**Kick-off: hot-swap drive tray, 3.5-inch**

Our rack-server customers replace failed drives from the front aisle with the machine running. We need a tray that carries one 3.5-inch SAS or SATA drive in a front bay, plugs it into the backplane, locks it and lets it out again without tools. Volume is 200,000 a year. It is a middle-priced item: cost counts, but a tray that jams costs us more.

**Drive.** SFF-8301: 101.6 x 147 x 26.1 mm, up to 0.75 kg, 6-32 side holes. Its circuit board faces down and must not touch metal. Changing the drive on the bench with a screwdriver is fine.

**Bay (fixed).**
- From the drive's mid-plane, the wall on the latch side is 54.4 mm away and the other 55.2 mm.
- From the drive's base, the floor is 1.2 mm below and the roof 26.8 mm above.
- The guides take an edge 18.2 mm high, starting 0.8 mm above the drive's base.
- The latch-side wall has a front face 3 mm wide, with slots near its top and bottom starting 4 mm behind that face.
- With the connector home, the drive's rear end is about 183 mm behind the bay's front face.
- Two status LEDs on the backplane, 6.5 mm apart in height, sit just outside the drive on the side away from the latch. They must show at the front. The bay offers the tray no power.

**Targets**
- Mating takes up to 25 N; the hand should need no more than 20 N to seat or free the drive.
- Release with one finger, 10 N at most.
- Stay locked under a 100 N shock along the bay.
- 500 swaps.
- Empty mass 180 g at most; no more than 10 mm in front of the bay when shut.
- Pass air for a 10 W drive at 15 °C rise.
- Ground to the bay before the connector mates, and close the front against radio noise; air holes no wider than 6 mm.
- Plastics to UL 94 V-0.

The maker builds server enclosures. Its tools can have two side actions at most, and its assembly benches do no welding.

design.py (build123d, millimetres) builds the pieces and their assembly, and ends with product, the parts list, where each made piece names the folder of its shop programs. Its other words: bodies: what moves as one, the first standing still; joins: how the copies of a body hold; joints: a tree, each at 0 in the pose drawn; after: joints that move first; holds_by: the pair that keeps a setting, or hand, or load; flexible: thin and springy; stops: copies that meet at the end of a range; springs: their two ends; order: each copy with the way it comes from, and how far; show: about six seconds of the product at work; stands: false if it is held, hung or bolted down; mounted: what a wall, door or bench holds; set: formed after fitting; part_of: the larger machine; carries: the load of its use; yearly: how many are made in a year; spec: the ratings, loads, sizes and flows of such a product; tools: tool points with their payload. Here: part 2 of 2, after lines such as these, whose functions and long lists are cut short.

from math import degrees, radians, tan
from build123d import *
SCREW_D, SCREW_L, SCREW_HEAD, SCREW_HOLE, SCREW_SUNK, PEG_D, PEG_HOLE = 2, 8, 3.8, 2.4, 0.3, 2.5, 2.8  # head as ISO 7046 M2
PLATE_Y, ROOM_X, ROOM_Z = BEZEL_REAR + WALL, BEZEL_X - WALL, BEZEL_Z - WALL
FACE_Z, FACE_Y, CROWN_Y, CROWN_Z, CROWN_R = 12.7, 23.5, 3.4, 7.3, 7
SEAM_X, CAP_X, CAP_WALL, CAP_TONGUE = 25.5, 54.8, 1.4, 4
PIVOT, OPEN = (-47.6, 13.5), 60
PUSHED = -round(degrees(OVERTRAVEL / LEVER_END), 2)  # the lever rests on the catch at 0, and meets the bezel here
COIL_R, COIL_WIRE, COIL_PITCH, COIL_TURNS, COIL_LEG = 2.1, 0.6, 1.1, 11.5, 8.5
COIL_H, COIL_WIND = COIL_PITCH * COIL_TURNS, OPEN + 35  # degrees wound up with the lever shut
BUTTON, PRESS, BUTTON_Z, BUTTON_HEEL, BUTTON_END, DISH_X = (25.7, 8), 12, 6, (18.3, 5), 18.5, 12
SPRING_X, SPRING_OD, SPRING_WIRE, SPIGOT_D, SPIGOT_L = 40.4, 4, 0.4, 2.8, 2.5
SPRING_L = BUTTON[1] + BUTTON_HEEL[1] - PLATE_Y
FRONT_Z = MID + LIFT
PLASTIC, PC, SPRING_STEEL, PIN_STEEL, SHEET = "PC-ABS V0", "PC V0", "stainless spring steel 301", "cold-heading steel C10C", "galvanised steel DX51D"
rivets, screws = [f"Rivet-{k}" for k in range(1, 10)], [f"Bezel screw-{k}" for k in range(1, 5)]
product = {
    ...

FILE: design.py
    "pieces": {
        "Pan": {"folder": "pan", "material": SHEET, "finish": "zinc steel"},
        "Film": {"folder": "film", "material": PC, "finish": "#24252e plastic"},
        "Near rail": {"folder": "near_rail", "material": PLASTIC, "finish": "#b9bbb7 plastic"},
        "Far rail": {"folder": "far_rail", "material": PLASTIC, "finish": "#b9bbb7 plastic"},
        "Upper light pipe": {"folder": "upper_pipe", "material": PC, "finish": "clear"},
        "Lower light pipe": {"folder": "lower_pipe", "material": PC, "finish": "clear"},
        "Side contact": {"folder": "side_contact", "material": SPRING_STEEL, "finish": "stainless steel", "flexible": True},
        "Top fingers": {"folder": "top_fingers", "material": SPRING_STEEL, "finish": "stainless steel", "flexible": True},
        "Finger frame": {"folder": "finger_frame", "material": SPRING_STEEL, "finish": "stainless steel", "flexible": True},
        "Bezel": {"folder": "bezel", "material": PLASTIC, "finish": "black plastic"},
        "Button cap": {"folder": "cap", "material": PLASTIC, "finish": "#5d5c64 plastic"},
        "Button": {"folder": "button", "material": PLASTIC, "finish": "black plastic"},
        "Lever": {"folder": "lever", "material": "zinc", "finish": "#77797c paint"},
        "Pivot pin": {"folder": "pivot_pin", "material": PIN_STEEL, "finish": "zinc steel", "set": True},
        "Lever spring": {"folder": "lever_spring", "material": SPRING_STEEL, "finish": "stainless steel"},
        "Button spring": {"folder": "button_spring", "material": SPRING_STEEL, "finish": "stainless steel"},
        "Button pin": {"folder": "button_pin", "material": PIN_STEEL, "finish": "zinc steel"},
        "Rivet": {"folder": "rivet", "material": PIN_STEEL, "finish": "zinc steel", "set": True},
        "Bezel screw": {"bought": "countersunk thread-forming screw for plastics 2 x 8", "material": "steel", "finish": "blackened steel", "grams": 0.2,
                        "threads": [{"male": True, "d": SCREW_D, "pitch": -0.8, "from": [0, 0, -1], "to": [0, 0, -SCREW_L]}]},
    },
    "bodies": {"frame": ["Pan-1"], "lever": ["Lever-1", "Pivot pin-1"], "button": ["Button-1"]},
    "joins": [["Film-1", "Pan-1", "glue"],  # the film's own pressure-sensitive backing
              ["Top fingers-1", "Pan-1", "snap"], ["Button cap-1", "Bezel-1", "snap"], ["Pivot pin-1", "Lever-1", "stake"]],
    "joints": [
        {"name": "button", "type": "hinge", "on": "frame", "moves": "button", "at": [*BUTTON, FRONT_Z], "axis": [0, 0, -1], "range": [0, PRESS]},
        {"name": "lever", "type": "hinge", "on": "frame", "moves": "lever", "at": [*PIVOT, FRONT_Z], "axis": [0, 0, 1], "range": [PUSHED, OPEN],
         "after": {"button": PRESS}, "holds_by": ["Button-1", "Lever-1"]},  # only opening needs the button pressed
    ],
    "stops": [{"joint": "button", "at": 0, "between": ["Button-1", "Button cap-1"]}, {"joint": "button", "at": PRESS, "between": ["Button-1", "Bezel-1"]},
              {"joint": "lever", "at": PUSHED, "between": ["Lever-1", "Bezel-1"]}, {"joint": "lever", "at": OPEN, "between": ["Lever-1", "Bezel-1"]}],
    "springs": [
        {"copy": "Button spring-1", "from": ["frame", [SPRING_X, PLATE_Y, FRONT_Z]], "to": ["button", [SPRING_X, PLATE_Y + SPRING_L, FRONT_Z]]},
        {"copy": "Lever spring-1", "from": ["frame", [PIVOT[0] + COIL_LEG, PIVOT[1] - COIL_R, FRONT_Z + COIL_H / 2]],
         "to": ["lever", [PIVOT[0] + COIL_LEG, PIVOT[1] + COIL_R, FRONT_Z - COIL_H / 2]]},
    ],
    "order": [
        {"put": ["Pan-1"]},
        {"put": ["Film-1"], "from": [0, 0, 1], "travel": 30},
        {"put": ["Top fingers-1"], "from": [0, 1, 0], "travel": 30},
        {"put": ["Far rail-1"], "from": [-1, 0, 0], "travel": 35},
        {"put": rivets[4:], "from": [-1, 0, 0], "travel": 10},
        {"group": "light rail", "steps": [  # it lies face up in a nest, and the pan is lowered onto its rivets
            {"put": ["Near rail-1"]},
            {"put": ["Upper light pipe-1", "Lower light pipe-1"], "path": [[-2.8, 0, 0], [0, -30, 0], [-30, 0, 0]]},
            {"put": rivets[:4], "from": [1, 0, 0], "travel": 10},
            {"put": ["Side contact-1"], "from": [-1, 0, 0], "travel": 15}]},
        {"put": ["@light rail"], "from": [1, 0, 0], "travel": 35},
        {"group": "front", "steps": [
            {"put": ["Bezel-1"]},
            {"put": ["Button spring-1", "Lever spring-1"], "from": [0, 1, 0], "travel": 25},  # a short dummy pin holds the lever spring until the pivot pin drives it out
            {"put": ["Button-1"], "from": [0, 1, 0], "travel": 25},
            {"put": ["Button pin-1"], "from": [0, 0, 1], "travel": 30},
            {"put": ["Button cap-1"], "from": [0, 1, 0], "travel": 25},
            {"put": ["Lever-1"], "path": [[-1.8, 0, 0], [0, 25, 0]]},
            {"put": ["Pivot pin-1"], "from": [0, 0, 1], "travel": 30},
            {"put": ["Finger frame-1"], "from": [0, -1, 0], "travel": 20}]},
        {"put": ["@front"], "from": [0, 1, 0], "travel": 35},
        {"put": screws, "from": [0, -1, 0], "travel": 12},
    ],
    "show": [{"move": {"button": PRESS}, "seconds": 0.8}, {"move": {"lever": OPEN}, "seconds": 1.2}, {"move": {"button": 0}, "seconds": 0.6},
             {"move": {"lever": 6}, "seconds": 1.8}, {"move": {"button": PRESS}, "seconds": 0.4}, {"move": {"lever": 0}, "seconds": 0.6},
             {"move": {"button": 0}, "seconds": 0.4}],
    "carries": [{"on": ["Pan-1"], "newtons": 7.5}],  # the drive, which hangs on its four side screws more than it lies on the floor
    "spec": {"loads": [{"on": "Lever-1", "newtons": 20, "way": [0, -1, 0], "at": [SEAM_X - 3, FACE_Y, FRONT_Z]},  # the hand shuts the lever
                       {"on": "Lever-1", "newtons": 100, "way": [0, -1, 0], "at": [PIVOT[0] - 8.5, PIVOT[1] - 0.6, FRONT_Z + FACE_Z - 1.2]},  # the bay holds one claw
                       {"on": "Button-1", "newtons": 10, "way": [0, -1, 0], "at": [BUTTON[0] + DISH_X, FACE_Y, FRONT_Z]}],
             "mates": [["Pan-1", "drive 3.5 bay"]],
             "swap": {"pull": [0, 1, 0], "grip": "Lever-1", "release": "button", "tools": False},
             "air": {"in": [0, 1, 0], "watts": 10, "rise": 15}, "size": [113, 191, 30], "grams": 143},
}
